Hand-over after my visit to the pool-fittings maker

They sell pumps and fittings through pool dealers, and the dealers now ask for a cleaner to go with every new pool. They want a corded robotic pool cleaner of their own, 20,000 a year, for the middle of the market. Cost counts, but so do leaks, because they repair returns themselves. They have their own lines and tooling. Their fitters must be able to open, leak-test and close it with ordinary hand tools.

What it must do:
- Brush and vacuum the floor, walls and waterline of private pools up to 12 m long and 2.5 m deep, in chlorinated water, sand and sun.
- Filter at least 15 m³/h and hold 4 litres of debris. The owner empties it without tools.
- Travel at 0.2 m/s or more and cross drain covers that stand 10 mm proud.
- Weigh under 9.5 kg without its cable, and fit a shelf bay 520 mm wide, deep and high, however its lifting point happens to rest.
- Take 160 N at the lifting point, because people pull it out full of water.

What it must work with:
- Their poolside supply: 24 V DC, 10 A at most. The cleaner should draw no more than 150 W.
- Their floating cable: 18 m long, 8 mm across, two cores of 1.5 mm². Owners will haul the cleaner in by it, whatever the manual says.

Safety: the electrics are to be IP68 at 2.5 m. A small child's finger (probe 19 of IEC 61032) must not reach the pump's moving parts.

## Design

**Staying on the wall**

The wall sets the pump, not the filter. A jet blown straight out of the top presses the robot onto whatever it stands on. If I trim the robot to weigh about 3 N in water and count on a friction of 0.5, I need 6 N of jet. Through a 64 mm duct (3,217 mm²) that takes √(6 × 0.003217 / 1000) = 4.4 l/s, or 16 m³/h, slightly more than the brief's 15.

A three-bladed propeller of 62 mm and 60 mm pitch at 2,800 rpm moves 2.8 m/s × 2,865 mm² = 29 m³/h without slip. With a third lost I expect 19. A 24 V motor of 0.25 N m drives it directly.

The trim needs foam. Two body floats of about 0.8 litres and two of 0.2 in the handle, at 0.15 g/cm³, lift 2.0 × 0.85 × 9.81 = 17 N. Without them the robot would weigh 20 N in water and need 41 m³/h, more than this propeller moves even without slip. The handle floats also keep the top up.

**Water in below, dirt out above**

Water enters two floor slots of 16 × 180 mm, each under a silicone flap, and passes through two baskets into the flooded tub. From there it enters the duct through a 16 mm gap. With a lid open, a child's finger could reach the propeller there, so 36 bars hang from the duct round the gap, at most 4.7 mm apart. Over the gap their openings add up to 36 × 4.5 × 16 = 2,600 mm², and about 500 more lead up past the housing's tower: slightly less than the duct's 3,217. A debris tray under the floor would be simpler, but the owner would have to turn over a robot that weighs 160 N wet. I put the baskets under two lids in the top. Each holds about 9,400 mm² × 260 mm = 2.4 litres. A sprung catch frees the lid, and a nose on each hinge arm holds it open at 113°.

**Driving both ends**

Two sides driven separately give steering without a steering mechanism. Finned brushes of 100 mm diameter on both axles carry the robot and scrub. They reach 7 mm ahead of the side covers, so they meet a wall first. The tracks run 8 mm above a flat floor and grip where an edge comes between the axles.

I could drive one wheel and let the track turn the other. At 2.5 N m the track would carry 2.5 / 0.0375 = 67 N. A TPU band of 18 × 3.4 mm, at a modulus of about 50 MPa, then stretches 2%, or 6 mm over the 294 mm run. Its teeth are 2.5 mm high, so it would need cords and a tensioner. Gears to both wheels avoid that. A single idler each way would need 48 teeth and be 100 mm across, and the loop has 75 mm clear inside. So there are two 25-tooth idlers each way, module 2.

The bought gearmotor gives 1.9 N m at 100 rpm. From 17 to 34 teeth that is 50 rpm and 3.8 N m, of which I count on 2.5 after three wet meshes. Climbing a 10 mm cover with 12 N on the floor takes about 9 N, or 0.45 N m at the brush. The rest is for cable drag and sand. At the 1.8 A current limit the pinion's teeth carry 2.6 / 0.017 = 153 N, which is 153 / (18 × 2 × 0.30) = 14 MPa in glass-filled PBT.

The pinion's teeth sit 47 mm beyond the gearbox's face. A stainless journal in its outer end therefore runs in a bush in the side frame. Idlers run on stainless tubes over the chassis posts. The 10 mm axles are held at both ends and in the middle.

**One dry box**

Three separately sealed motors and a sealed controller would need wet cables between them, with a seal at each end. One housing takes all three motors and the board: the pump motor upright in a tower, the gearmotors end to end in two pods. Its ways in are three shaft seals, the base, two pod joints, the supply socket, and the motor screws and the test port's screw, which seal under their heads. The O-rings are squeezed by 22%. At 2.5 m the 3 mm side wall, taken as a strip spanning 83 mm, sees 0.75 × 0.0245 × (83/3)² = 14 MPa. That suits glass-filled PP, which breaks at about 70 and creeps little under 20.

The board sits on a thermal pad and an aluminium plate against the wet base. Its leads have loops, so the base can be held 80 mm off while they are plugged in. The housing is leak-tested before it goes into the chassis, through an M5 port in its top. The port is one more way in for water, but without it a repaired box couldn't be tested. Its screw goes in after the test, which can't prove that seal, so a new O-ring goes under its head each time. The test draws air out, down to 0.25 bar below the air outside, as at 2.5 m; air blown in would lift the lips of the shaft seals.

The cable passes a flexible sleeve in the top panel. A collar on it lies in a 2.5 mm stainless anchor screwed to the housing, so a pull bypasses both panel and plug.

**Lifting it out**

The handle puts 80 N on each pivot. The middle of the arm's seat is 22 mm from the root of the pin's spigot, which is 10.35 mm across with a 4.8 mm bore: 80 × 22 / 104 mm³ = 17 MPa in acetal. The sharp corner at the root may double that, against a yield of about 60. Stays in the shoulders lead the load to two screws each. The pivots slide 32 mm in 4 mm steps, so the handle can be set askew and its buoyancy turns the robot along the waterline.

**Making 20,000**

At this number nearly every plastic piece is injection moulded. I draw the robot so that a half turn maps most of it onto itself: one tool serves both side frames, shoulders, lids or rims. Only the corner caps need two hands.

- Most outer pieces are ASA for the sun, with 2.3 mm walls on the covers and 3 mm on the tub. The tub needs a slide at each side for the track's room and the gear posts.
- Idlers and wheels are acetal, with half a degree of draft on their teeth. Every other idler goes on turned round, so that the drafts cancel.
- Brushes are soft TPE from a four-jaw tool, pushed onto PP tubes.
- Anchor, hinge keepers and heat plate are stamped, axles turned from bar, journals sawn from tube and filter cloth die-cut.

Motors, shaft seals, O-rings, connectors and screws are bought.

**Order of work**

The motor unit is built and tested, then set on two pegs in the chassis and held by four screws. Rollers, gears, tracks, side frames and covers follow from each side. The handle is joined to its shoulders on the bench and goes on as one piece. Baskets and top panel come last. For service, two snap-in strips hide the panel's four screws.

**Check against the brief**

- Floor, walls: to be tested. Waterline: missed. At 19 m³/h the jet gives 8.7 N, which holds 4.3 N against 3 N; at the 17 m³/h that may be left after the cable's voltage drop it holds only 3.5 N. The finger bars and the power limit lower that further, and under 16 m³/h the robot would slide down. Every 0.1 litre of robot lifted out of the water adds 1 N, so it will stop with its upper edge near the surface. The brush touches the wall 50 mm lower. By the time it reaches the waterline, the handle floats lie on the surface and have stopped lifting the robot by up to 0.4 × 0.85 × 9.81 = 3.3 N. I must add what those 50 mm weigh out of the water and enlarge duct and propeller to hold it all, after the cable's voltage drop and the loss at the finger bars. That may cost power but has to stay within the 150 W and the 10 A, and it needs a trial on a wall. The trim depends on the foam's density.
- Pool length: not shown yet. 12 m along and 2.5 m down leave 3.5 m of the 18 m cable for what the pool's width adds and for the way to the supply. I must ask the maker how wide the pools are and where the supply stands.
- 15 m³/h: to be tested. At 6.4 A the cable drops 0.42 Ω × 6.4 = 2.7 V, which may leave about 17. The finger bars and the power limit take some of that, so both belong in the test.
- 4 litres: met, 4.9. Emptying without tools: met.
- 0.2 m/s: met, 0.26 at full voltage and about 0.23 after the cable's drop.
- 10 mm covers: met. The drain flaps hang 12.5 mm up, and hard end rings stop the brushes from sinking more than 0.5 mm.
- Shelf bay: met. 442 mm wide, 458 high with the handle up, 455 long at most with it down.
- Mass: met at 8.4 kg, to be weighed.
- 160 N: to be tested; the pin is safe, but the 2.3 mm edge of the slot needs proof.
- 10 A: to be tested. The running peaks add up to 9.5, and the pump's transistor has to hold down its starting current as well. 150 W: met in steady running, by the controller. All three motors at their ratings would draw 4 W too much (6.4 A × 24 V), so it eases the pump when the draw stays above 6.2 A, or 149 W; that costs some flow. Short peaks still reach 9.5 A × 24 V = 228 W. Whether the 150 W covers them is a question for the maker; if it does, the controller has to cap them too.
- Cable pull and IP68: to be tested.
- Child's finger: met. The widest opening passes 4.8 mm at the outlet and 4.7 at the bars under the duct, and the probe is 5.6. Without the bars, safety with a lid open would depend on the controller stopping the pump when its current falls out of water; they cost some flow. The larger duct's grille and bars must be as fine as these.
- Chlorine, sand and sun: to be tested; acetal ages in strong chlorine, and the gears run wet and unsealed.
- Hand tools: met for opening and closing, with cross-recessed screws throughout, but the top, the handle and both sides must come off before the dry box can. Leak-testing after a repair: met, with a hand vacuum pump on the box's port; how far its gauge may fall has still to be set on sound boxes. Price: not costed.

The model that follows doesn't have the larger duct and propeller yet, and the missed waterline holds up its release.

design.py (build123d, millimetres) builds the pieces and their assembly, and ends with product, the parts list, where each made piece names the folder of its shop programs. Its other words: bodies: what moves as one, the first standing still; joins: how the copies of a body hold; joints: a tree, each at 0 in the pose drawn; stops: copies that meet at the end of a range; loops: pins that close a linkage; couples: gears, screws, belts and cables; followers: pushed along until they touch; rolls: how it runs on the floor; cables: drawn only; order: each copy with the way it comes from, and how far; show: about six seconds of the product at work; along: threaded on before the wire is fixed; limbs: a latch, tab or flap that bends as part of its piece; yearly: how many are made in a year; spec: the ratings, loads, sizes and flows of such a product; drives: what moves each axis. Part 1 of 3:

FILE: design.py
"""X points forward, y to its left, z up."""
import functools
import math

from build123d import *


WALL = 2.3  # of the covers
SEAM = 0.3  # between two covers
DRAFT = 0.7
PILOT = {2.9: 2.3, 3.5: 2.7, 4.2: 3.3}  # cored holes for ISO 7049 tapping screws
CLEAR = {2.9: 3.3, 3: 3.4, 3.5: 3.9, 4: 4.5, 4.2: 4.6, 5: 5.5}
SIDES = (-1, 1)

# Outlines are corners (a, b, radius); a name that ends in _HALF is one half of a symmetric outline.
# Body: a tub that leans out, under a crowned deck
PLAN_HALF = [(0, -197, 440), (163, -155, 34), (163, 155, 34), (0, 197, 440)]
PLAN_Z, LEAN = 108, 10
DECK_Y = (0, 115, 230)
DECK = {0: (257, 243, 226), 40: (251, 236, 211), 80: (235, 219, 186), 120: (209, 197, 173), 160: (175, 170, 153), 200: (123, 127, 127)}  # x: heights
CREASE_R = 3
RIM_LINE_HALF = [(42, 152, 5), (61, 182, 3), (110, 166, 150), (163, 142, 12), (230, 142, 0)]  # top edge of the chassis
RIM_END = [(96, 163, 0), (87.5, 191, 8), (87, 270, 0)]  # between shoulder and lid

# Chassis
TUB_WALL, FLOOR_Z = 3, 14
UNDERSIDE_HALF = [(91, FLOOR_Z, 8), (92.5, 102.5, 55), (230, 111, 0), (230, 280, 0)]
SIDE_Y = 158  # wall behind the track, at the floor
SHELF_HALF = [(200, 0, 0), (200, 102, 0), (0, 134, 600)]  # roof over the track
NOTCH_HALF = [(47, 123, 4), (53, 160, 0)]  # for the finger, under each rim
EAR_Y, EAR_TOP, EAR_X, EAR_SCREW = 160, 182, 56, (48, 174)  # carries the shoulder
INTAKE_X, INTAKE = 58, (16, 180)
DRAIN_Y, DRAIN, DRAIN_PLUGS = 128, (22, 24), [(-18, 106), (18, 106)]
PLUG_D = 3.5  # stems of the rubber flaps
CRADLE_Y, PINION_HOLE, PINION_BOSS_Y = 110, 15.2, 162.5
FUNNEL_X, FUNNEL_Z = (58, 72), (55, 115)  # ribs that lead a filter's ends into its seat, and where they flare
SKID_HALF, SKID_Y = [(66, 17.4, 20), (76, 20.4, 0), (75.4, 22.5, 0), (65.7, 19.6, 17.8)], 184  # keeps the track's lower run off the idlers
DOWEL, DOWEL_D = (24, 88), 4  # two pegs place the motor unit
LATCH_SCREW, LATCH_Z, LATCH_X, HOOK_Z, HOOK_BITE = (148, 30), 117, 160.5, 147, 1.5
LATCH_W, LATCH_T, HOOK_W, HOOK_PLAY = 100, 1.2, 30, 0.4
PADDLE_TOP, CHEEK_Y = 144.5, 51.5  # sill, cheeks and ledge close round the paddle

# Running gear
AXLE_X, AXLE_Z, AXLE_D, AXLE_END = 147, 50, 10, 196
AXLE_THREAD, AXLE_PITCH, AXLE_TAP_DRILL, AXLE_TAP, AXLE_DRILL, AXLE_CHAMFER = 5, 0.8, 4.2, 12, 16, 0.5
RUN = 0.3  # play of the wet bores, on diameter
LAND = 6  # length of a core pin that goes without draft
MODULE, WHEEL_TEETH, IDLER_TEETH, PINION_TEETH, BACKLASH = 2, 34, 25, 17, 0.15
MOTOR_Z, IDLER_Z = 62, 56.5  # with the second idlers at this height, both trains mesh with one pinion
GEAR_Y = (165, 183)  # the gears lie inside the track
GEAR_MID = sum(GEAR_Y) / 2
GUIDE_POST_D, COLLAR_Y = 8, 163
HUB_Y = (COLLAR_Y + SEAM, 2 * GEAR_MID - COLLAR_Y - SEAM)
JOURNAL_D, JOURNAL_WALL, JOURNAL_L, JOURNAL_Y = 10, 0.5, 27, 168  # stainless tube that the gears run on, and its seat in the pinion
JOURNAL_STOP = JOURNAL_Y + JOURNAL_L + 0.5  # the side frame keeps the pinion's journal in
BUSH, BUSH_Y, PRESS = (12, 7, 18, 1), 187, 0.08  # the pinion's bush: outside, length, flange and its thickness
BUSH_NOSE = BUSH_Y - GEAR_Y[1] - 0.5  # from the seat's mouth towards the pinion
GUIDE_X, GUIDE_Z, GUIDE_R = 62, 83.5, 9  # rollers that lift the track to the window
TRACK_R, TRACK_IN, TRACK_OUT = 37.5, 1.8, 1.6  # pitch line on the wheel, band inside and outside it
TRACK_GRIP = 0.3  # the track is stretched over wheels and guide rollers
LUGS, LUG, COG = 58, (4.5, 3, 3), (4, 2.2, 2.5)  # root, tip and height of outer lugs and inner teeth
WHEEL_Y, FLANGE_Y, FLANGE_R = 159.5, (184.5, 188), 40
TUBE_Y, TUBE_R, TUBE_WALL, TUBE_FLANGE_R, DOGS = (2.2, 156), (27.6, 29), 2.2, 37, 6
BRUSH_R, BRUSH_Y, FINS, SLITS, SLIT = 50, (3, 147), 14, (11, 45.5, 80, 114.5), 2
BRUSH_GRIP = 0.6  # the sleeve is stretched over its tube
FLOOD_R, FLOOD_D = 18, 10.5  # holes at both ends of a roller let the water in and out
FRAME_Y = (190, 193)
COVER_SCREWS = [(127, 84), (127, 41)]  # under the corner caps

# Side cover: its outline at five depths
COVER = {
    221: [(90, 39, 80), (168, 31, 14), (178, 60, 54), (176, 82, 14), (88, 103, 100), (0, 105, 300)],
    217: [(90, 34, 80), (172, 26, 18), (183, 60, 58), (181, 85, 18), (88, 111, 100), (0, 115, 300)],
    209: [(90, 32, 80), (174, 24, 20), (185, 60, 60), (183, 87, 20), (88, 117, 100), (0, 127, 300)],
    195: [(90, 31, 80), (177, 23, 20), (189, 60, 60), (187, 89, 20), (88, 124, 100), (0, 146, 300)],
    150: [(90, 30, 80), (178, 22, 20), (190, 60, 60), (189, 91, 20), (88, 141, 100), (0, 168, 250)],
}
SKIRT_Y = 197
ROOF_EDGE = [(139, 149, 0), (170, SKIRT_Y, 0), (230, SKIRT_Y, 0), (230, 140, 0), (139, 140, 0)]
POCKET_HALF = [(88, 101, 6), (91, 114, 10), (70, 160, 0)]
TRACK_WINDOW_HALF = [(78, 105, 2), (68, 116, 8), (0, 124, 300)]
CAP_Y, CAP_WALL = 210.5, 2
CAP_CATCH = CAP_Y - WALL - 0.1
CAP = [(93, 15, 0), (210, 15, 0), (210, 125, 0), (114, 125, 0), (106, 88, 6), (113, 80, 4), (109.5, 51, 3), (101, 47, 3)]
CAP_HOOKS, HOOK_WINDOW = [(171, 67, -1), (166, 41, -1), (120, 64, 1)], (4.5, 8)  # x, z and the side that the leg stands on

# Shoulders and top panel
PANEL_X, PANEL_Y, PANEL_WALL = 45.5, 130, 2.8
RECESS_Y, RECESS_HALF = 171, [(0, 197, 400), (100, 213, 0), (100, 270, 0)]
PIVOT_X, PIVOT_Z, PIVOT_D, PIVOT_FLANGE, PIVOT_TRAVEL = 4, 217, 15, 20, 16
SLIDE_Y, SLIDE_HALF = (165.6, 168.4), [(48, 205.3, 1), (48, 209.5, 1), (14, 225.2, 10), (0, 228, 30)]  # behind the pivot's slot
SLIDE_COLLAR, SLIDE_FACE = 15.5, RECESS_Y - 0.5  # half length and face of the collar that runs in the slot
SLEEVE_Y, SLEEVE_FLARE = RECESS_Y + SEAM, (18, 1.5, 3.5)  # outside the slot: the sleeve's face; its flare's diameter, land and length
RACK_Z, RACK_PITCH, RACK_Y, NOTCH = 205, 4, 166.3, (2.2, 2.5)  # the rack inside each shoulder, with square notches
LOCK = [(-47, 205.3, 1), (-20, 205.3, 1), (-18, 202.8, 0.5), (-10.5, 202.8, 0.5), (-10.5, 220.5, 1.5), (-15, 220.5, 2), (-20, 214.5, 3), (-37, 214.5, 3), (-47, 209.8, 1)]  # its leaf
LOCK_T, LOCK_ROOT, LOCK_BEND, LOCK_PEGS = 2, -38, 6.5, [(-44.5, 208), (-40, 209)]  # welded up to its root; its bend in degrees
LOCK_TEETH, TOOTH, BOLT = (-16, -12), 1.6, (-17.5, -10.5, 208)
BUTTON, BUTTON_Y = (-13.7, -10.5, PIVOT_Z - 3.5, PIVOT_Z + 3.5), 176
PANEL_SCREW, TAB_Z = (38.5, 112), 228  # under the strips
PANEL_RIB = (36.6, 71, 233)  # x, half length and foot
STRIP = [(44, -124, 1), (44, 124, 1), (33, 124, 1), (33, 62, 1), (37, 59, 1), (37, -59, 1), (33, -62, 1), (33, -124, 1)]
STRIP_T, STRIP_PEGS = 1.3, [(40, -96), (40.5, -32), (40.5, 32), (40, 96)]
STRIP_HOOK_X, STRIP_END, STRIP_CATCH = (36, 41), STRIP[1][1], PANEL_WALL + 0.5
LEDGE_HALF = [(43.9, 129.9, 0), (49, 129.9, 0), (49, 60, 0), (53, 30, 0)]  # under each lid's back edge, so that the pump draws no water there
GRILLE_D, GRILLE_HUB, GRILLE_Z, SPOKES = 62, 11, 249, 12
GUARD_R, GUARD_T = (16.5, 22, 27.5), 1.3  # rings under the spokes keep out a child's finger (probe 19 of IEC 61032)
SCORE_Y, DIMPLE, DIMPLE_GROOVE = 55, (-9, 9, -52, -36), (-1.2, 1.2, -49, -39)
RELIEF_Y, RELIEF_TILT, RELIEF_D, RELIEF_H, RELIEF_SCREW = 66, 7, 16, 44, 19
CABLE_D, RELIEF_HOLE, RELIEF_TAIL = 8, 14.5, 7
COLLAR_D, COLLAR_NECK, COLLAR_ENDS = 14, 10, (6, 4)  # moulded onto the cable, below and above its anchor
ANCHOR, ANCHOR_T, ANCHOR_Z, ANCHOR_SCREW, ANCHOR_Y = (27, 42, 69), 2.5, 185, (21, 57), 59  # half width, inner and outer edge; the cable's place
ANCHOR_SCREWS = [(s * ANCHOR_SCREW[0], ANCHOR_SCREW[1]) for s in SIDES]

# Lids
LID_HALF = [(48.5, 138, 8), (75, 178, 3), (113, 172, 1), (114, 167, 1), (155, 154, 24), (158, 0, 1500)]
WINDOW_HALF = [(59, 130, 6), (82, 163, 5), (139, 146, 14), (147, 0, 1200)]
LID_T, PANE_T, LAP = 4, 2, 5
PANE_SCREW_X, PANE_TAB_Y = 72, 86
HINGE_X, HINGE_Z, HINGE_Y, HINGE_PIN, HINGE_W = 27, 238, 80, 4, 16
NECK_R, NECK_SWEEP, NECK_SCREW, NECK_Z = (27.4, 31.8), (-141, -28), (55, 12.5), 225  # the hinge's swan neck
DETENT_R, DETENT_SWEEP, DETENT_LIFT = (24.2, 25.3), (-120, -76), 5  # the finger that holds a lid open
NOSE_R, NOSE_ANGLE, NOSE_W = 21.4, -116, 4
KEEPER, KEEPER_R, KEEPER_T, KEEPER_X, KEEPER_Y = (2 * HINGE_X + 10, 9), 1.5, 1.5, 14, 93
LID_LIP = [(50, 28, 0), (48.6, 28, 0), (47.1, 58, 0), (46.2, 90, 0), (46.2, 129, 0), (50, 129, 0)]  # narrows the gap to the top panel
SEAT_HALF, SEAT_W = [(68, 130, 4), (135, 130, 4), (138, 0, 1200)], 9  # the bars that close the basket: inner edge and width
LID_OPEN, LATCH_BEND, FLAP_OPEN, DRAIN_OPEN = 113, 4.5, 70, 20

# Filters
FILTER_Z, FILTER_X, FILTER_Y, FILTER_LEAN, FILTER_WALL = 42, (44, 76), 128, (6, 25, 3), 2  # back, front and ends lean
FILTER_TOP = LID_T + 0.05  # under the deck: the shut lid closes it and keeps it seated
FILTER_PULL, FILTER_WAY = 15, 20  # its mould and its way out, from upright
PANE_PITCH, PANE_W, PANE_ROWS = 39, 33, {"back": [(14, 62), (68, 116), (122, 166)], "front": [(14, 70), (76, 128)]}
PANES_Y = [PANE_PITCH * (k - 2.5) for k in range(6)]
FILTER_RIB, FILTER_RIBS = (9, 1.8), {"back": (14, (65, 119, 170)), "front": (62, (73, 132))}  # outside each grid: where the upright ribs start, and the level ones
FILTER_GRIP = (32, 150, 181, 14)  # half width, foot, top and depth
GRIP_TAB = (20, 6, 1.6)  # two tabs place it in the wall for welding: y, width and thickness
MESH_T, MESH_R, MESH_LAND, FLAP_T = 0.5, 3, 6, 1.5
FLAP_PLUGS = [(72, y) for y in (-60, 0, 60)]

# Handle, in its own frame: x forward, z up the arms
HANDLE_TILT, HANDLE_SWING = 23, 86.5
HANDLE_HALF = [(14, -14, 13.9), (14, 163, 12), (44, 217, 14), (29, 240, 10), (0, 241, 200)]
BOW_HALF = [(189.7, -30, 0), (189.6, 85, 300), (183, 140, 40), (150, 160, 40), (119, 166, 6), (92, 213, 10), (91, 260, 0)]
ARM_SEAM = [(199.5, -30, 0), (198, 70, 600), (186, 163, 8), (159, 215, 10), (155, 260, 0)]
ARM_ROOF = [(-16, 7, 206), (-7, 7, 212.5), (45, 7, 213), (105, 7, 209), (163, 7, 202), (192, 6, 198), (246, 27, 167)]  # z, half of the flat, y
ARM_SLOPE = 0.5
HANDLE_R, GRIP_BLEND = 3, 5
GRIP_HALF = [(0, 204, 60), (16, 205, 9), (16, 237, 9), (0, 238, 60)]
HEAD_SCREW, HEAD_BOSS_Y, SPIGOT_D, SPIGOT_Y = (27, 220), 108, 10, 197
SPIGOT_FLAT = 4  # from its axis
ARM_Y, SPIGOT_ROOT = BOW_HALF[0][0] - 0.05, SPIGOT_D + 0.35  # where the sleeve meets the arm; the drafted spigot at its root
VENTS, VENT = [(0, -13, 199.3), (-18, 239, 156.8)], (6, 2.5)  # notches in the seam, at which the handle floods and drains
ARM_SCREW_Z, ARM_SCREW_Y, ARM_SINK, ARM_HEAD = 94, (188.4, 192.5), 8, 6.8
BRACE_X, BRACE_Z, BRACES = 12.3, (10, 24), 6  # zigzag ribs in each arm: first corner and step
RAIL_X, RAIL_Z, RAIL_T = 6, (12, 156), 3.2  # two ribs along each arm, which stand up into its cover
WASHER = (5.3, 15, 1.2)  # ISO 7093 M5

# Sealed motor unit
BOX, BOX_R, BOX_WALL, BOX_TOP = (35, 73), 9, 3, 112
BASE_Z, RIM_Z = 22, 25.5
BASE_SCREWS, END_SCREWS = [(s * 42, y) for s in SIDES for y in (-56, 0, 56)], [(0, s * 81) for s in SIDES]
SEALED_HOLE, SEALED_HEAD = 0.15, {3: 8, 4: 10, 5: 12}  # play of a self-sealing screw, and its washer head
FEET, FOOT_Z = [(s * 31, t * 97) for s in SIDES for t in SIDES], 24.5
CORD, GROOVE = 2.5, (3.3, 1.95)  # the base's O-ring, and its groove
TOWER_R, PUMP_Z = 33.2, 183
NECK_Y, POD_SCREW, POD_R, POD_FLANGE, DRIVE_Y = 85, 22, 22, 4, 127
SEAL, SEAL_SEAT, MOTOR_BOSS = (8, 19, 7), 4.2, (22, 2.5)  # twin-lip seal 8 x 19 x 7
GEARBOX_D, GEARBOX_L, CAN_L, ENCODER_L, GEARBOX_PCD = 36, 39.5, 57, 14, 28
SHAFT_D, SHAFT_FLAT, DRIVE_SHAFT, PUMP_SHAFT, FLAT_L = 8, 7, 28, 44, 15
PUMP_D, PUMP_L, PUMP_PCD = 57, 95, 38
DUCT_R, DUCT_Z, DUCT_POST_R = 32, (202, 249), 27.5
BARS, BAR_T, BAR_R, BAR_FOOT = 36, 1.8, (34.8, 36.9, 39), 179  # round the gap under the duct they keep out a child's finger; inner edge, parting line and outer edge
BLADES, BLADE_PITCH, BLADE_SPAN, PROPELLER_R, PROPELLER_Z = 3, 60, 96, 31, (212, 231)
SUPPLY_Y, SUPPLY_THREAD, COUPLING_THREAD = 54, 16, 14
TEST_PORT, PORT_THREAD, PORT_Z = (0, -54), 5, 119  # the leak test draws air out here
BOARD, BOARD_R, BOARD_Z, BOARD_T, BOARD_HOLES = (56, 100), 2, 31, 1.6, [(s * 23, t * 45) for s in SIDES for t in SIDES]
HEAT_PLATE, HEAT_R, HEAT_T, HEAT_HOLE = (58, 128), 5, 1.5, 7.2
PAD, PAD_R = (26, 76, BOARD_Z - RIM_Z - HEAT_T + 0.5), 3  # the board squeezes it by 0.5
FLOAT_Y, FLOAT_X, FLOAT_Z, FLOAT_GRIP = (75, 103, 129, 153), 33, ((90, 204), (85, 212)), 1  # heights of its inner and outer half
FOAM_DENSITY = 0.15  # g/cm3 of all four closed-cell floats, which trims the robot to sink gently

ALONG = {"x": lambda a, b, c: Vector(c, a, b), "y": lambda a, b, c: Vector(a, c, b), "z": lambda a, b, c: Vector(a, b, c)}
TURNED = Rot(0, 0, 180)


def tan(degrees):
    return math.tan(math.radians(degrees))


def polar(r, degrees):
    return r * math.cos(math.radians(degrees)), r * math.sin(math.radians(degrees))


def whole(half):
    """An outline from its half, mirrored in the first coordinate."""
    return half + [(-a, b, r) for a, b, r in half[::-1] if a]


def across(half):
    """An outline from its half, mirrored in the second coordinate."""
    return half + [(a, -b, r) for a, b, r in half[::-1] if b]


def oblong(a0, a1, b0, b1, r=0):
    return [(a0, b0, r), (a1, b0, r), (a1, b1, r), (a0, b1, r)]


def flipped(corners, sa=1, sb=1):
    return [(sa * a, sb * b, r) for a, b, r in corners]


def legs(corners):
    """Each corner with its radius and the directions in and out."""
    points = [Vector(a, b) for a, b, _ in corners]
    return [(p, c[2], (p - before).normalized(), (after - p).normalized()) for c, before, p, after in zip(corners, points[-1:] + points, points, points[1:] + points)]


def inset(corners, by):
    """The outline moved inward."""
    hand = math.copysign(1, sum(p[0] * q[1] - q[0] * p[1] for p, q in zip(corners, corners[1:] + corners)))
    moved = []
    for p, r, u, v in legs(corners):
        p += Vector(-u.Y - v.Y, u.X + v.X) * (hand * by / (1 + u.dot(v)))
        moved.append((p.X, p.Y, r and max(r - by * math.copysign(1, hand * u.cross(v).Z), 0.3)))
    return moved


def outline(corners, along, at):
    """The rounded outline as a wire, square to an axis."""
    place, bends, edges = lambda p: ALONG[along](p.X, p.Y, at), [], []
    for p, r, u, v in legs(corners):
        half = math.acos(min(u.dot(v), 1)) / 2
        bends.append([p - u * r * math.tan(half), p + (v - u).normalized() * r * (1 / math.cos(half) - 1), p + v * r * math.tan(half)] if r else [p])
    for bend, following in zip(bends, bends[1:] + bends):
        if len(bend) > 1:
            edges.append(Edge.make_three_point_arc(*map(place, bend)))
        edges.append(Edge.make_line(place(bend[-1]), place(following[0])))
    return Wire(edges)


def lofted(along, *sections):
    """A solid with straight sides through sections (place, corners)."""
    return Solid.make_loft([outline(corners, along, at) for at, corners in sections], ruled=True)


def prism(corners, along, start, end, draft=0):
    """The outline extruded; with draft it shrinks toward the end."""
    if draft:
        return lofted(along, (start, corners), (end, inset(corners, abs(end - start) * tan(draft))))
    return Solid.extrude(Face(outline(corners, along, start)), ALONG[along](0, 0, end - start))


def pin(d, at, along, start, end, draft=0):
    """A boss or a hole, d across at its start; with draft it shrinks toward the end."""
    plane, length = Plane(ALONG[along](*at, start), z_dir=ALONG[along](0, 0, end - start)), abs(end - start)
    return Solid.make_cone(d / 2, d / 2 - length * tan(draft), length, plane) if draft else Solid.make_cylinder(d / 2, length, plane)


def boss(screw, at, along, top, root):
    return pin(2 * screw + 0.6, at, along, top, root, -DRAFT)


def pilot(screw, at, along, top, floor):
    """The cored hole for a tapping screw, with its lead-in."""
    way = math.copysign(1, floor - top)
    return pin(PILOT[screw] + 0.08, at, along, top, floor, 0.55) + pin(PILOT[screw] + 1.2, at, along, top, top + way * 0.7, 45)


def rib(corners, along, at, root, tip, thick=2.4):
    """A flat rib square to x or y, which thins from the height of its root to that of its tip."""
    other = "x" if along == "y" else "y"
    thin, way = thick / 2 - abs(tip - root) * tan(0.55), math.copysign(1, tip - root)
    wedge = [(at - thick / 2, root - way, 0), (at + thick / 2, root - way, 0), (at + thin, tip + way, 0), (at - thin, tip + way, 0)]
    return prism(corners, along, at - thick, at + thick) & prism(wedge, other, -250, 250)


def turned(profile):
    """A solid of revolution about z through (radius, z)."""
    return Solid.revolve(Face(Wire.make_polygon([(r, 0, z) for r, z in profile])), 360, Axis.Z)


def both(*solids):
    """Features at the front or left, with their twins at the rear or right."""
    return [*solids, *(s.rotate(Axis.Z, 180) for s in solids)]


def around(solid, count, first=0):
    return [solid.rotate(Axis.Z, first + 360 * k / count) for k in range(count)]


# ---- The skin. Each function takes the depth under the outer face.

@functools.cache
def tub(depth):
    return lofted("z", *[(z, inset(whole(PLAN_HALF), depth + (PLAN_Z - z) * tan(LEAN))) for z in (5, 275)])


@functools.cache
def deck(depth):
    xs, ys, sections = sorted({s * x for x in DECK for s in SIDES}), sorted({s * y for y in DECK_Y for s in SIDES}), []
    z = [[DECK[abs(x)][DECK_Y.index(abs(y))] for y in ys] for x in xs]
    for i, x in enumerate(xs):
        i0, i1, row = max(i - 1, 0), min(i + 1, len(xs) - 1), []
        for j, y in enumerate(ys):
            j0, j1 = max(j - 1, 0), min(j + 1, len(ys) - 1)
            steep = math.hypot(1, (z[i1][j] - z[i0][j]) / (xs[i1] - xs[i0]), (z[i][j1] - z[i][j0]) / (ys[j1] - ys[j0]))
            row.append(Vector(x, y, z[i][j] - depth * steep))
        foot = [row[-1], Vector(x, ys[-1], 0), Vector(x, ys[0], 0), row[0]]
        sections.append(Wire([Edge.make_spline(row, parameters=list(range(len(row)))), *(Edge.make_line(p, q) for p, q in zip(foot, foot[1:]))]))
    return Solid.make_loft(sections)


@functools.cache
def deck_z(x, y, depth=0):
    return max(p.Z for face in deck(depth).faces() for p, _ in face.find_intersection_points(Axis((x, y, 0), (0, 0, 1))))


@functools.cache
def skin(depth):
    body = (tub(depth) & deck(depth)).solid()
    if depth < CREASE_R - 1:
        body = body.fillet(CREASE_R - depth, body.faces().sort_by(Axis.Z)[-1].edges())
    return body


def layer(corners, top, bottom, draft=0):
    """The part of the deck within an outline, between two depths."""
    return (prism(corners, "z", 130, 270, draft) & deck(top)) - deck(bottom)


def under_deck(section, ys):
    """A rail along y, whose section (x, drop) follows the deck."""
    return lofted("y", *[(y, [(x, deck_z(x, y) - drop, 0) for x, drop in section]) for y in ys])


def under_rim_line(gap=0):
    return prism(inset(whole(RIM_LINE_HALF + [(230, 0, 0)]), -gap), "y", -240, 240)


def over_rim_line(gap=0):
    return prism(inset(whole(RIM_LINE_HALF + [(230, 290, 0)]), -gap), "y", -240, 240)


def behind_rim_end(gap=0):
    return prism(inset(whole([(96, 100, 0)] + RIM_END), -gap), "y", -240, 240)


def lid_room(gap=0):
    return prism(inset(across(LID_HALF), -gap - 1), "z", 130, 270, DRAFT)


# ---- Chassis

def idler_places():
    """The two idlers between the pinion and the front wheel; those to the rear wheel mirror them."""
    second = (AXLE_X - math.sqrt((MODULE * (WHEEL_TEETH + IDLER_TEETH) / 2) ** 2 - (IDLER_Z - AXLE_Z) ** 2), IDLER_Z)
    a, b, span = MODULE * (PINION_TEETH + IDLER_TEETH) / 2, MODULE * IDLER_TEETH, math.hypot(second[0], second[1] - MOTOR_Z)
    x, z = polar(a, math.degrees(math.atan2(second[1] - MOTOR_Z, second[0]) - math.acos((a * a + span * span - b * b) / (2 * a * span))))
    return [(x, MOTOR_Z + z), second]


IDLERS = idler_places()
POSTS = [(s * x, z) for x, z in IDLERS for s in SIDES]
GUIDES = [(s * GUIDE_X, GUIDE_Z) for s in SIDES]


def tunnel(depth):
    """The room of the left track, beside and under the tub."""
    side = [(SIDE_Y - depth - FLOOR_Z * tan(DRAFT), -10, 0), (240, -10, 0), (240, 150, 0), (SIDE_Y - depth + (150 - FLOOR_Z) * tan(DRAFT), 150, 0)]
    return prism(inset(whole(SHELF_HALF), -depth), "y", 150, 235, -DRAFT) & prism(side, "x", -220, 220)


@functools.cache
def hull(depth):
    return (tub(depth) & prism(inset(whole(UNDERSIDE_HALF), depth), "y", -240, 240)).cut(*both(tunnel(depth)))


def finger_notch(gap=0):
    return prism(inset(whole(NOTCH_HALF), -gap), "x", 155, 190)


def throat(out, top=FILTER_Z):
    corners = oblong(INTAKE_X - INTAKE[0] / 2, INTAKE_X + INTAKE[0] / 2, -INTAKE[1] / 2, INTAKE[1] / 2, 3)
    return prism(inset(corners, -out), "z", top, FLOOR_Z + (1 if out else -1), -DRAFT)


def filter_section(z):
    rise = z - FILTER_Z
    half = FILTER_Y + rise * tan(FILTER_LEAN[2])
    return oblong(FILTER_X[0] + rise * tan(FILTER_LEAN[0]), FILTER_X[1] + rise * tan(FILTER_LEAN[1]), -half, half, 6)


def post(d, collar, at, end):
    """A drafted post, d across at its root, with its collar and a lead-in."""
    r, tip = d / 2, d / 2 - (end - COLLAR_Y) * tan(0.55)
    profile = [(0, SIDE_Y - 1), (collar / 2 + 0.1, SIDE_Y - 1), (collar / 2, COLLAR_Y), (r, COLLAR_Y), (tip, end - 0.8), (tip - 0.5, end), (0, end)]
    return turned(profile).moved(Location(Plane((at[0], 0, at[1]), x_dir=(0, 0, 1), z_dir=(0, 1, 0))))


def pinion_bore(grow=0):
    return pin(PINION_HOLE + grow, (0, MOTOR_Z), "y", SIDE_Y - TUB_WALL, 170, -0.55)


def make_chassis():
    inside = FLOOR_Z + TUB_WALL
    back, front, end = FILTER_X[0] - 0.6, filter_section(90)[1][0] + 0.8, filter_section(FUNNEL_Z[0])[2][1] + 0.6
    cradle = [(37, inside - 1, 0), (110, inside - 1, 0), (110, 90, 0), (front, 90, 0), (FILTER_X[1] + 0.2, FILTER_Z, 0), (FILTER_X[0] - 0.2, FILTER_Z, 0), (back, 70, 0), (39.5, 70, 0)]
    ear = [(EAR_Y - 3.45, 120, 0), (EAR_Y + 0.7, 120, 0), (EAR_Y, EAR_TOP, 0), (EAR_Y - 2.7, EAR_TOP, 0)]
    web = [(90, 30, 0), (AXLE_X - 12, 37, 0), (AXLE_X + 10, 37, 3), (AXLE_X + 11, 108, 0), (90, 108, 0)]
    funnel = [(end - 0.6, inside - 1, 0), (SIDE_Y - 1.5, inside - 1, 0), (SIDE_Y - 1.5, FUNNEL_Z[1], 0), (SIDE_Y - 2.5, FUNNEL_Z[1], 0), (end, FUNNEL_Z[0], 10)]
    sill = [(latch_back(z) + LATCH_T + 0.2, z, 0) for z in (LATCH_Z + 1.5, 108)] + [(170, 108, 0), (170, LATCH_Z + 1.5, 0)]
    cheek = [(LATCH_X - 4.5, 105, 0), (175, 105, 0), *((x, RIM_LINE_HALF[-1][1] - 0.1, 0) for x in (175, LATCH_X - 4))]
    skid = SKID_HALF + flipped(SKID_HALF, -1)[::-1]
    dowel = turned([(0, inside - 1), (DOWEL_D / 2 + 0.5, inside - 1), (DOWEL_D / 2, BASE_Z - 0.2), (DOWEL_D / 2, RIM_Z), (DOWEL_D / 2 - 0.8, RIM_Z + 1.5), (0, RIM_Z + 1.5)])
    with BuildPart() as chassis:
        add(hull(0) - hull(TUB_WALL))
        add([over_rim_line(), *both(finger_notch())], mode=Mode.SUBTRACT)
        add(both((prism(ear, "x", -EAR_X - 1, EAR_X + 1) & prism(whole([(EAR_X, 115, 0), (EAR_X - 3, EAR_TOP - 1, 6)]), "y", 150, 170)) - tunnel(TUB_WALL / 2)))
        add(both(throat(2.2)))
        add(both(*[rib(cradle, "y", s * CRADLE_Y, inside, 90, 2.8) & hull(TUB_WALL / 2) for s in SIDES]))  # seats of the filters
        add(both(*[rib(flipped(funnel, s), "x", x, inside, FUNNEL_Z[1], 3.2) for x in FUNNEL_X for s in SIDES]))
        add(both(rib(web, "y", 0, 108, 30, 3.6) - hull(TUB_WALL / 2)))  # centre support of each axle
        add(both(prism(oblong(AXLE_X - (AXLE_D + RUN) / 2, AXLE_X + (AXLE_D + RUN) / 2, 20, AXLE_Z + (AXLE_D + RUN) / 2, AXLE_D / 2), "y", -3, 3)), mode=Mode.SUBTRACT)
        add([boss(3.5, at, "z", BASE_Z, inside - 1) for at in FEET] + both(dowel.translate((*DOWEL, 0))))
        add(both(*[boss(2.9, (LATCH_SCREW[0], s * LATCH_SCREW[1]), "z", LATCH_Z, 108) for s in SIDES]))
        cheeks = [rib(cheek, "y", s * CHEEK_Y, 105, 142) for s in SIDES]
        add(both(*[part & hull(TUB_WALL / 2) for part in (*cheeks, prism(sill, "y", -CHEEK_Y, CHEEK_Y))]))
        add(both(pin(PINION_HOLE + 5, (0, MOTOR_Z), "y", PINION_BOSS_Y, SIDE_Y - 1, -1)))  # the pinion's hub passes clear through it
        add(both(prism(skid, "y", SIDE_Y - 1, SKID_Y, 0.55)))
        add(both(*[post(JOURNAL_D - 2 * JOURNAL_WALL - 0.1, JOURNAL_D + 3, at, FRAME_Y[0] - 0.5) for at in POSTS], *[post(GUIDE_POST_D + 0.2, GUIDE_POST_D + 4, at, FRAME_Y[0] - 1) for at in GUIDES]))
        holes = [throat(0), pinion_bore(), pin(PINION_HOLE + 1.4, (0, MOTOR_Z), "y", PINION_BOSS_Y, PINION_BOSS_Y - 0.8, 45)]
        holes += [pilot(4.2, at, "y", FRAME_Y[0] - 0.5, SIDE_Y) for at in POSTS] + [pin(4, at, "y", FRAME_Y[0], SIDE_Y, 0.55) for at in GUIDES]
        holes += [pin(CLEAR[4.2], (s * EAR_SCREW[0], EAR_SCREW[1]), "y", 150, 165) for s in SIDES]
        holes += [pilot(2.9, (LATCH_SCREW[0], s * LATCH_SCREW[1]), "z", LATCH_Z, LATCH_Z - 8.5) for s in SIDES]
        holes += [prism(oblong(s * 2, s * (2 + DRAIN[0]), DRAIN_Y - DRAIN[1] / 2, DRAIN_Y + DRAIN[1] / 2, 3), "z", FLOOR_Z - 1, inside + 1) for s in SIDES]
        holes += [pin(PLUG_D, at, "z", FLOOR_Z - 1, inside + 1) for at in DRAIN_PLUGS]
        add(both(*holes) + [pilot(3.5, at, "z", BASE_Z, FLOOR_Z - 1) for at in FEET], mode=Mode.SUBTRACT)
    return chassis.part


def plug(at, start, end):
    """A stem with a head that is pulled through a wall between two heights."""
    way = math.copysign(1, end - start)
    return turned([(0, start - way * 0.5), (PLUG_D / 2, start - way * 0.5), (PLUG_D / 2, end), (PLUG_D / 2 + 0.6, end), (PLUG_D / 2 + 0.6, end + way * 0.6), (1, end + way * 2.6), (0, end + way * 2.6)]).translate((*at, 0))


def make_drain_flap():
    with BuildPart() as flap:
        add(prism(oblong(-DRAIN[0] - 6, DRAIN[0] + 6, DRAIN_PLUGS[0][1] - 5, DRAIN_Y + DRAIN[1] / 2 + 4, 4), "z", FLOOR_Z - 1.5, FLOOR_Z))
        add([plug(at, FLOOR_Z, FLOOR_Z + TUB_WALL) for at in DRAIN_PLUGS])
    return flap.part


def latch_back(z):
    """The x of the paddle's back, which leans forward by the draft."""
    return LATCH_X - LATCH_T - (HOOK_Z - z) * tan(DRAFT)


def make_latch():
    """A springy paddle behind the finger notch; pushed in, its hook lets the rim go."""
    x, y = LATCH_SCREW
    paddle = lambda z0, z1: [(latch_back(z) + t, z, 0) for z, t in ((z0, 0), (z0, LATCH_T), (z1, LATCH_T), (z1, 0))]
    tip = LATCH_X + SEAM + HOOK_BITE
    hook = [*paddle(HOOK_Z - 4, HOOK_Z)[:3], (tip, HOOK_Z, 0), (tip, HOOK_Z + 0.6, 0), (LATCH_X - 0.4, HOOK_Z + 3.5, 0), (latch_back(HOOK_Z + 3.5), HOOK_Z + 3.5, 0)]
    with BuildPart() as latch:
        add(prism(paddle(LATCH_Z, PADDLE_TOP), "y", -LATCH_W / 2, LATCH_W / 2))
        add(prism(oblong(x - 5, latch_back(LATCH_Z) + LATCH_T / 2, -y - 7, y + 7), "z", LATCH_Z, LATCH_Z + 2.4, DRAFT))
        add(prism(hook, "y", -HOOK_W / 2, HOOK_W / 2))
        add([pin(CLEAR[2.9], (x, s * y), "z", LATCH_Z, LATCH_Z + 3) for s in SIDES], mode=Mode.SUBTRACT)
    return latch.part


# ---- Side frames, covers and caps (drawn on the left side)

@functools.cache
def pod_skin(depth):
    return lofted("y", *[(y - depth, inset(whole(half), depth)) for y, half in COVER.items()])


def cap_room(gap, floor=CAP_Y):
    return prism(inset(CAP, -gap), "y", floor, 230, -1)


@functools.cache
def cover_body(depth):
    pocket = prism(inset(whole(POCKET_HALF), -depth), "y", 222, 160, 3)
    caps = cap_room(SEAM + depth, CAP_Y - depth)
    return pod_skin(depth).cut(pocket if depth else pocket - tub(-SEAM - WALL), caps, caps.mirror(Plane.YZ))


def cover_trims(gap=0):
    """What is cut from the cover's inboard side: the tub, the track's room and the mouths over the wheels."""
    return [tub(-SEAM - gap), prism(oblong(-220, 220, 0, 90 + gap), "y", 140, SKIRT_Y + gap), prism(oblong(-110, 110, 80, 106 + gap), "y", 140, 186 + gap),
            *[prism(inset(flipped(ROOF_EDGE, s), -gap), "z", 0, 200) for s in SIDES]]


def hook_place(x, side):
    """The x of a cap hook's leg: its barbed face and its back."""
    face = x + side * HOOK_WINDOW[0] / 2
    return face, face + side * 1.4


def make_side_cover():
    holes = [pin(CLEAR[4.2], (s * x, z), "y", CAP_Y - 4, CAP_Y + 1) for x, z in COVER_SCREWS for s in SIDES]
    for x, z, side in CAP_HOOKS:
        face, back = hook_place(x, side)
        holes += [prism(oblong(s * (face - side * 0.25), s * (back + side * 0.9), z - 3.3, z + 3.3), "y", CAP_Y - 4, CAP_Y + 1) for s in SIDES]
    with BuildPart() as cover:
        add(cover_body(0) - cover_body(WALL), clean=False)
        for trim in cover_trims():
            add(trim, mode=Mode.SUBTRACT, clean=False)
        add([prism(whole(TRACK_WINDOW_HALF), "y", 170, 192), *holes], mode=Mode.SUBTRACT)
    return cover.part


def hook_window(x, z):
    return oblong(x - HOOK_WINDOW[0] / 2, x + HOOK_WINDOW[0] / 2, z - HOOK_WINDOW[1] / 2, z + HOOK_WINDOW[1] / 2)


def make_corner_cap():
    """Three hooks snap into the cover; the window over each barb lets the mould form it."""
    top = max(COVER) - 1
    with BuildPart() as cap:
        add((pod_skin(0) - pod_skin(CAP_WALL)) & cap_room(0))
        add([prism(hook_window(x, z), "y", top - 4, top + 2, -1) for x, z, _ in CAP_HOOKS], mode=Mode.SUBTRACT)
        for x, z, side in CAP_HOOKS:
            face, back = hook_place(x, side)
            hook = [(face - side * 0.03, top, 0), (face - side * 0.17, CAP_CATCH, 0), (face - side * 0.9, CAP_CATCH, 0), (face - side * 0.85, CAP_CATCH - 0.5, 0), (face + side * 0.4, CAP_CATCH - 3, 0),
                    (back - side * 0.1, CAP_CATCH - 3, 0), (back + side * 0.1, top, 0)]
            add(prism(hook, "z", z - 4, z + 4) & prism(oblong(x - 9, x + 9, z - 3.1, z + 3.1), "y", top, CAP_CATCH - 4, DRAFT))
    return cap.part


def make_corner_cap_mirrored():
    with BuildPart() as cap:
        add(make_corner_cap())
        mirror(about=Plane.YZ, mode=Mode.REPLACE)
    return cap.part


def frame_outline():
    return whole([(90, 36, 80), (173, 28, 16), (184.5, 60, 56), (183, 86, 16), (140, 97, 30)])


def make_side_frame():
    """Carries the axles' ends and the pinion's bush, clamps the idlers' journals, and takes the side cover."""
    y0, y1 = FRAME_Y
    axles, screws = [(s * AXLE_X, AXLE_Z) for s in SIDES], [(s * x, z) for x, z in COVER_SCREWS for s in SIDES]
    seat, clear, back = (BUSH[0] - PRESS) / 2, JOURNAL_D / 2 + 0.4, JOURNAL_STOP + 2
    bush_seat = turned([(0, BUSH_Y), (seat + 0.5, BUSH_Y), (seat, BUSH_Y + 0.5), (seat, y1), (clear + 0.05, y1), (clear, JOURNAL_STOP), (3, JOURNAL_STOP), (3, back), (0, back)])
    with BuildPart() as frame:
        add(prism(frame_outline(), "y", y0, y1 + 6, 1))
        add(prism(inset(frame_outline(), 2.4), "y", y1, y1 + 7, -1), mode=Mode.SUBTRACT)
        add([prism(oblong(x - 1, x + 1, 37.5, 95.5), "y", y1 - 1, y1 + 5, 1) for x in (-108, -25, 25, 108)])
        add([pin(AXLE_D + 6, at, "y", AXLE_END + 3, y1 - 1, -1) for at in axles] + [boss(4.2, at, "y", CAP_Y - WALL, y1 - 1) for at in screws])
        add([pin(d + 5, at, "y", HUB_Y[1] + SEAM, y0 + 1, -1) for d, places in ((JOURNAL_D, POSTS), (GUIDE_POST_D, GUIDES)) for at in places])
        add([pin(BUSH[2], (0, MOTOR_Z), "y", BUSH_Y, y0 + 1, -1), pin(BUSH[0] + 4, (0, MOTOR_Z), "y", back, y1 - 1, -1)])
        for d, places, floor, screw in ((AXLE_D, axles, AXLE_END, 5), (JOURNAL_D, POSTS, y0, 4.2), (GUIDE_POST_D - 0.3, GUIDES, y0, None)):
            add([pin(d + 0.2, at, "y", floor, GEAR_Y[1], -DRAFT) for at in places], mode=Mode.SUBTRACT)
            if places is not axles:
                add([pin(d + 1.4, at, "y", HUB_Y[1] + SEAM, HUB_Y[1] + 1, 45) for at in places], mode=Mode.SUBTRACT)
            if screw:
                add([pin(CLEAR[screw], at, "y", floor, floor + 4) for at in places], mode=Mode.SUBTRACT)
        add([pilot(4.2, at, "y", CAP_Y - WALL, y1) for at in screws], mode=Mode.SUBTRACT)
        add(bush_seat.moved(shaft_at(0, MOTOR_Z, 1)), mode=Mode.SUBTRACT)
    return frame.part


# ---- Shoulders and top panel

@functools.cache
def shoulder_body(depth):
    return skin(depth) - prism(inset(whole(RECESS_HALF), -depth), "y", RECESS_Y - depth, 240, -3)


def shoulder_trims(gap=0):
    edge = whole([(200, -240, 0), (200, 150, 0), (55, 150, 0), (55, PANEL_Y + SEAM, 0)])
    lid = lid_room(SEAM + 0.2 + gap)
    return [prism(inset(edge, -gap), "z", 0, 280), lid, lid.mirror(Plane.YZ), under_rim_line(gap)]


def pivot_slot(reach, play=0):
    return oblong(-reach, reach, PIVOT_Z - (PIVOT_D + play) / 2, PIVOT_Z + (PIVOT_D + play) / 2, PIVOT_D / 2 - 0.1)


def make_pivot_slide():
    """Runs with the pivot pin and shuts its slot; its collar keeps it from turning, and meets the slot's ends."""
    (y0, y1), (x0, x1, z0, z1) = SLIDE_Y, BUTTON
    with BuildPart() as slide:
        add(prism(whole(SLIDE_HALF), "y", y0, y1))
        add(prism(pivot_slot(SLIDE_COLLAR), "y", y1, SLIDE_FACE) - prism(oblong(-4.5, 4.5, 200, 230), "y", y1, SLIDE_FACE))
        add([pin(PIVOT_D + RUN, (0, PIVOT_Z), "y", y0, SLIDE_FACE, -0.55), *[pin(2.5, at, "y", y0, y1) for at in LOCK_PEGS]], mode=Mode.SUBTRACT)
        add(prism(oblong(x0 - SEAM, x1 + 1.2, z0 - SEAM, z1 + SEAM, 1.6), "y", y0, SLIDE_FACE, -0.55), mode=Mode.SUBTRACT)  # for the button
        add(prism(oblong(-x1 - 1, -x0, z0, z1, 1.6), "y", y0, SLIDE_FACE - 2.2, 1), mode=Mode.SUBTRACT)
        add(prism(oblong(BOLT[0] - 0.2, BOLT[1] + 0.5, RACK_Z, BOLT[2] + 0.2), "y", y0, y1), mode=Mode.SUBTRACT)
    return slide.part


def make_pivot_lock():
    """A leaf behind the slide. Its square teeth stand in the rack until its button, beside the pin, is pushed in."""
    y0, y1 = SLIDE_Y[0], SLIDE_Y[1] - 0.1
    with BuildPart() as lock:
        add(prism(LOCK, "y", y0 - LOCK_T, y0))
        add(prism(oblong(BOLT[0], BOLT[1], RACK_Z + SEAM, BOLT[2]), "y", y0, y1))
        add([prism(oblong(x - TOOTH / 2, x + TOOTH / 2, RACK_Z - NOTCH[1] + SEAM, RACK_Z + 1), "y", y0, y1) for x in LOCK_TEETH])
        add([prism(oblong(*BUTTON, 1.5), "y", y0, BUTTON_Y, 0.55), *[pin(2.4, at, "y", y0, y1 - 0.5) for at in LOCK_PEGS]])
    return lock.part


def make_shoulder():
    x, y = PANEL_SCREW
    ears = [(s * EAR_SCREW[0], EAR_SCREW[1]) for s in SIDES]
    tab = [(y - 5, TAB_Z - 2.5, 0), (RECESS_Y - 1, TAB_Z - 3.3, 0), (RECESS_Y - 1, TAB_Z + 0.7, 0), (y + 5, TAB_Z, 0), (y - 5, TAB_Z, 0)]
    slot = prism(pivot_slot(PIVOT_TRAVEL + SLIDE_COLLAR, RUN), "y", RECESS_Y - 4, RECESS_Y + 1)
    nick = prism([(28, 166, 0.5), (30, 165, 0.5), (37, 173, 0.5), (35, 174, 0.5)], "y", 180, 205) - tub(0.8)
    first, last, wall = LOCK_TEETH[0] - PIVOT_TRAVEL, LOCK_TEETH[1] + PIVOT_TRAVEL, RECESS_Y - WALL
    notches = [(at + s * NOTCH[0] / 2, RACK_Z - down * NOTCH[1], 0) for at in range(last, first - 1, -RACK_PITCH) for s, down in ((1, 0), (1, 1), (-1, 1), (-1, 0))]
    rack = prism([*oblong(first - 3, last + 3, RACK_Z - NOTCH[1] - 1.1, RACK_Z)[:3], *notches, (first - 3, RACK_Z, 0)], "y", wall + 0.5, RACK_Y)
    stay = [(EAR_Y + 1, EAR_SCREW[1] + 3, 0), (200, EAR_SCREW[1] + 3, 0), (200, RACK_Z, 0), (wall + 1, RACK_Z, 0), (wall + 1, RACK_Z - 2.1, 0), (EAR_Y + 6, RACK_Z - 2.3, 2), (EAR_Y + 1, RACK_Z - 9, 2)]
    stays = [prism(stay, "x", at[0] - 2, at[0] + 2) & prism(oblong(at[0] - 0.8, at[0] + 0.8, 170, 210), "y", EAR_Y, 200, -0.55) & shoulder_body(WALL / 2) for at in ears]  # take the handle's load down to the bosses
    webs = [rib([(y, TAB_Z - 10, 0), (150, TAB_Z - 9, 0), (162, TAB_Z - 5.5, 0), (RECESS_Y - 1.6, TAB_Z - 5.5, 0), (RECESS_Y - 1.6, TAB_Z - 2, 0), (y, TAB_Z - 2, 0)], "x", s * x, TAB_Z - 2, TAB_Z - 10) & deck(WALL / 2) for s in SIDES]
    with BuildPart() as shoulder:
        add((shoulder_body(0) - shoulder_body(WALL)) & behind_rim_end(), clean=False)
        for trim in shoulder_trims():
            add(trim, mode=Mode.SUBTRACT, clean=False)
        add([boss(4.2, at, "y", EAR_Y + 0.1, 200) & tub(WALL / 2) for at in ears] + [prism(tab, "x", s * (x - 7), s * (x + 7)) & prism(oblong(s * x - 5, s * x + 5, 200, 250), "y", y - 6, RECESS_Y, -DRAFT) & deck(WALL / 2) for s in SIDES]
            + [boss(3.5, (s * x, y), "z", TAB_Z - 11, TAB_Z - 1) for s in SIDES] + [rack, *webs, *stays], clean=False)
        add([slot, nick, *(pilot(4.2, at, "y", EAR_Y + 0.1, 186) for at in ears), *(pin(PILOT[3.5] - 0.1, (s * x, y), "z", TAB_Z, TAB_Z - 11, -0.55) for s in SIDES)], mode=Mode.SUBTRACT)
    return shoulder.part


def relief_place():
    return Pos(0, RELIEF_Y, deck_z(0, RELIEF_Y) - 0.5) * Rot(-RELIEF_TILT, 0, 0)


def relief_foot(grow=0):
    return inset([(-10.5, -10.5, 10), (10.5, -10.5, 10), (10.5, 5, 10), (4.5, RELIEF_SCREW + 5, 4), (-4.5, RELIEF_SCREW + 5, 4), (-10.5, 5, 10)], -grow)


def relief_screw_seat():
    p = (relief_place() * Pos(0, RELIEF_SCREW, 2)).position
    return p.X, p.Y, p.Z


def make_top_panel():
    notch, foot = HINGE_PIN + RUN, HINGE_Z - (HINGE_PIN + RUN) / 2
    four = lambda x, y: [(s * x, t * y) for s in SIDES for t in SIDES]
    lugs = [rib(oblong(x - 6, x + 6, foot, 250), "y", y, 250, foot, 3.1) - prism(oblong(x - notch / 2, x + notch / 2, 225, foot + notch, HINGE_PIN / 2), "y", y - 3, y + 3)
            for side in SIDES for x, y in four(HINGE_X, HINGE_Y + side * (HINGE_W / 2 + 1.8))]  # a fork on each side of each hinge arm
    wells = [pin(10, at, "z", TAB_Z, 245, -1) for at in four(*PANEL_SCREW)]
    bosses = [boss(2.9, at, "z", foot, deck_z(*at) - 1.8) for at in four(KEEPER_X, KEEPER_Y)] + [boss(2.9, relief_screw_seat()[:2], "z", 239, 248)]
    ribs = [rib(oblong(-PANEL_RIB[1], PANEL_RIB[1], PANEL_RIB[2], 255), "x", s * PANEL_RIB[0], 252, PANEL_RIB[2], 2.2) for s in SIDES]
    collar = turned([(DUCT_R + 2.75, 255), (DUCT_R + 3, DUCT_Z[1] - 3), (DUCT_R + 4.6, DUCT_Z[1] - 3), (DUCT_R + 4.8, 255)]).fuse(*ribs)  # takes the duct's mouth
    spokes = around(rib(oblong(0, GRILLE_D / 2 + 1, GRILLE_Z, 260), "y", 0, GRILLE_Z, 260, 2.2), SPOKES)
    guard = [turned([(r - GUARD_T / 2, GRILLE_Z + 0.5), (r - GUARD_T / 2 + 0.05, GRILLE_Z - 3), (r + GUARD_T / 2 - 0.05, GRILLE_Z - 3), (r + GUARD_T / 2, GRILLE_Z + 0.5)]) for r in GUARD_R]
    plan = prism(whole([(PANEL_X + 0.1, 220, 0), (PANEL_X - 0.3, 260, 0)]), "y", -PANEL_Y, PANEL_Y)
    ledge = layer(across(LEDGE_HALF), LID_T + 0.1, LID_T + 2.1) + (layer(across(LEDGE_HALF), PANEL_WALL - 0.8, LID_T + 1) & plan)
    marks = [prism(oblong(-32, 32, s * SCORE_Y - 0.5, s * SCORE_Y + 0.5), "z", 240, 260) for s in SIDES] + [prism(oblong(*DIMPLE, 5), "z", 240, 260)]
    holes = [prism(relief_foot(0.2), "z", 0, 5).moved(relief_place()), pin(RELIEF_HOLE, (0, RELIEF_Y), "z", 240, 260), pilot(2.9, relief_screw_seat()[:2], "z", 250.5, 239)]
    holes += [prism(oblong(*DIMPLE_GROOVE, 1.1), "z", deck_z(0, DIMPLE_GROOVE[2]) - 1, 260)]
    holes += [pin(7, at, "z", TAB_Z + 2, 245, -1) + pin(CLEAR[3.5], at, "z", TAB_Z, TAB_Z + 3) for at in four(*PANEL_SCREW)]
    holes += [pilot(2.9, at, "z", foot, deck_z(*at) - 1.2) for at in four(KEEPER_X, KEEPER_Y)] + [pin(3, (s * x, y), "z", 225, 260) for x, y in STRIP_PEGS for s in SIDES]
    holes += [prism(flipped(oblong(STRIP_HOOK_X[0] - SEAM, STRIP_HOOK_X[1] + SEAM, STRIP_END - 2.4, STRIP_END + 0.25), s, t), "z", 225, 245) for s in SIDES for t in SIDES]
    with BuildPart() as panel:
        add((plan & deck(0)).cut(deck(PANEL_WALL), pin(GRILLE_D, (0, 0), "z", GRILLE_Z - 3, 260, -1)))
        add([(pin(GRILLE_HUB, (0, 0), "z", GRILLE_Z, 260, 1).fuse(*spokes) - pin(GRILLE_HUB - 4.4, (0, 0), "z", GRILLE_Z, GRILLE_Z + 5, 1)) & deck(0.3), *(Compound([*lugs, *wells, collar]) & deck(PANEL_WALL - 0.8)).solids(), *bosses], clean=False)
        add(guard + both(ledge), clean=False)
        add((Compound([prism(inset(flipped(STRIP, s), -0.15), "z", 220, 260) for s in SIDES]) - deck(STRIP_T)).solids() + (Compound(marks) - deck(0.6)).solids(), mode=Mode.SUBTRACT, clean=False)
        add(holes, mode=Mode.SUBTRACT)
    return panel.part


def at_strip_end(corners, side, grow=0):
    """A section (beyond the strip's end, under the deck) drawn along the hook's width."""
    return lofted("x", *[(x, [(side * (STRIP_END + y), deck_z(x, STRIP_END) - depth, 0) for y, depth in corners]) for x in (STRIP_HOOK_X[0] - grow, STRIP_HOOK_X[1] + grow)])

def make_top_strip():
    """Pegs place it, and a hook at each end snaps under the panel."""
    hook = [(-1.4, 0.5), (0.03, 0.7), (0.06, STRIP_CATCH), (0.8, STRIP_CATCH), (0.8, STRIP_CATCH + 0.3), (-0.3, STRIP_CATCH + 1.6), (-1.3, STRIP_CATCH + 1.6)]
    with BuildPart() as strip:
        add(layer(STRIP, 0, STRIP_T - 0.05))
        add([pin(2.85, at, "z", deck_z(*at) - 4.2, deck_z(*at) - 0.8) for at in STRIP_PEGS] + [at_strip_end(hook, s) for s in SIDES])
    return strip.part


def make_hinge_keeper():
    with BuildPart() as keeper:
        with BuildSketch():
            RectangleRounded(*KEEPER, KEEPER_R)
            with Locations((-KEEPER_X, 0), (KEEPER_X, 0)):
                Circle(CLEAR[2.9] / 2, mode=Mode.SUBTRACT)
        extrude(amount=KEEPER_T)
    return keeper.part


def make_strain_relief():
    """The bead on its tail snaps under the top panel."""
    r, tail, under = RELIEF_D / 2, RELIEF_HOLE / 2 - 0.3, -PANEL_WALL
    with BuildPart() as relief:
        add(prism(relief_foot(), "z", 0, 2))
        add(turned([(0, -RELIEF_TAIL), (tail - 0.8, -RELIEF_TAIL), (r, under - 0.8), (r, under), (tail, under), (tail, 1), (r + 2, 1), (r + 2, 2), (r + 0.6, 3.2), (r, 4.8),
                    (r - 0.5, RELIEF_H - 3), (r, RELIEF_H - 2), (r, RELIEF_H), (0, RELIEF_H)]))
        for k in range(9):  # grooves, bridged on alternate sides
            z = 5 + 4 * k
            bridge = prism(oblong(-10, 10, -1.2, 1.2) if k % 2 else oblong(-1.2, 1.2, -10, 10), "z", z - 1, z + 3)
            add(turned([(5.4, z), (10, z - 0.1), (10, z + 1.9), (5.4, z + 1.8)]) - bridge, mode=Mode.SUBTRACT)
        add([pin(CABLE_D, (0, 0), "z", -RELIEF_TAIL, RELIEF_H + 1), pin(CLEAR[2.9] + 0.3, (0, RELIEF_SCREW), "z", -1, 3)], mode=Mode.SUBTRACT)
    return relief.part


def anchor_outline():
    """The collar's neck snaps through the throat of its keyhole."""
    (half, back, front), seat, throat = ANCHOR, COLLAR_NECK / 2 + 0.1, COLLAR_NECK / 2 - 0.4
    return whole([(half, back, 4), (half, front, 4), (seat + 1.5, front, 1), (throat, ANCHOR_Y + 3, 2), (seat, ANCHOR_Y + 1, 2), (seat, ANCHOR_Y - seat, seat - 0.1)])


def make_cable_anchor():
    """Takes a pull on the cable to the motor housing, past the top panel and the plug."""
    with BuildPart() as anchor:
        add(prism(anchor_outline(), "z", 0, ANCHOR_T))
        add([pin(CLEAR[3.5], at, "z", 0, ANCHOR_T) for at in ANCHOR_SCREWS], mode=Mode.SUBTRACT)
    return anchor.part


# ---- Lids (drawn at the front)

def make_lid_frame():
    flange = inset(across([(100, 173, 0), *LID_HALF[-2:]]), -LAP)
    with BuildPart() as frame:
        add(((lid_room() & deck(0)) + (prism(flange, "z", 130, 270) & deck(WALL + 0.1))) - deck(LID_T))
        add([layer(flipped(LID_LIP, 1, s), 1.5, LID_T) for s in SIDES])
        landing = deck(0) & prism(oblong(-5, 25, -70, 70), "z", 245, 270)  # wide open, its back edge lies flat on the top panel, beside the grille
        add(landing.rotate(Axis((HINGE_X, 0, HINGE_Z), (0, 1, 0)), LID_OPEN), mode=Mode.SUBTRACT)
        add(prism(inset(across(WINDOW_HALF), -0.15), "z", 130, 270) - deck(PANE_T + 0.1), mode=Mode.SUBTRACT)
        tongue = prism(oblong(55, PANE_SCREW_X + 5, -6, 6, 4), "z", 130, 270)
        seat = prism(inset(across(SEAT_HALF), -SEAT_W), "z", 130, 270) - prism(across(SEAT_HALF), "z", 130, 270)
        add(prism(inset(across(WINDOW_HALF), LAP), "z", 130, 270).cut(tongue, seat), mode=Mode.SUBTRACT)
        add(under_deck([(61.4, 3.4), (63.8, 3.4), (63.6, 5), (62.8, 7.3), (61.8, 7.8)], (-50, -25, 0, 25, 50)))  # backs the basket's wall against the suction
        top = deck_z(PANE_SCREW_X, 0) - 4
        add(boss(2.9, (PANE_SCREW_X, 0), "z", top - 7, top + 0.5) & deck(PANE_T + 0.6))
        add(pilot(2.9, (PANE_SCREW_X, 0), "z", top + 3, top - 8), mode=Mode.SUBTRACT)
        for y in (s * HINGE_Y + t * NECK_SCREW[1] for s in SIDES for t in SIDES):
            at = (NECK_SCREW[0], y)
            add(boss(3.5, at, "z", NECK_Z, deck_z(*at)) & deck(PANE_T + 0.6))
            add(pilot(3.5, at, "z", NECK_Z, deck_z(*at) - 2.8), mode=Mode.SUBTRACT)
    return frame.part


def pane_screw_z():
    return deck_z(PANE_SCREW_X, 0) + 0.2


def make_lid_window():
    at, seat = (PANE_SCREW_X, 0), pane_screw_z()
    with BuildPart() as window:
        add(layer(across(WINDOW_HALF), 0, PANE_T))
        add(pin(7, at, "z", seat, seat - 4, -2) - deck(PANE_T / 2))
        add([under_deck([(SEAT_HALF[0][0] + x, drop) for x, drop in ((0.2, 1), (2, 1), (1.9, 5), (0.4, 5.5))], (s * PANE_TAB_Y - 5, s * PANE_TAB_Y + 5)) for s in SIDES])  # tabs place it in the frame
        add([pin(6.4, at, "z", seat, seat + 4), pin(CLEAR[2.9], at, "z", seat - 6, seat + 1)], mode=Mode.SUBTRACT)
    return window.part


def rim_trims(gap=0):
    return [behind_rim_end(SEAM + gap), lid_room(0.15 + gap), under_rim_line(gap)]


def make_rim():
    front, top, low = PLAN_HALF[1][0] + (HOOK_Z - PLAN_Z) * tan(LEAN), HOOK_Z - HOOK_PLAY, RIM_LINE_HALF[-1][1] + 0.3
    ledge = whole([(CHEEK_Y + 0.9, top, 0), (CHEEK_Y + 0.9, low, 0), (CHEEK_Y - 0.9, low, 0), (CHEEK_Y - 0.9, PADDLE_TOP + SEAM, 0)])
    with BuildPart() as rim:
        add((skin(0) - skin(WALL)) & prism(oblong(60, 220, -230, 230), "z", 100, 270))
        for trim in rim_trims():
            add(trim, mode=Mode.SUBTRACT)
        add(prism(ledge, "x", LATCH_X - 3, front - 1.5, -0.55) - prism(oblong(-HOOK_W / 2 - SEAM, HOOK_W / 2 + SEAM, low, HOOK_Z + 1), "x", LATCH_X + SEAM, LATCH_X - 4, -0.55))  # the latch's ledge
        add(Solid.make_cone(2600, 2590.5, 40, Plane((front + 2598, 0, 140))), mode=Mode.SUBTRACT)  # scallop over the finger notch
    return rim.part


ARM_PLACE = Rot(0, sum(DETENT_SWEEP) / -2 - 90, 0)  # in the hinge arm's own frame its finger lies level
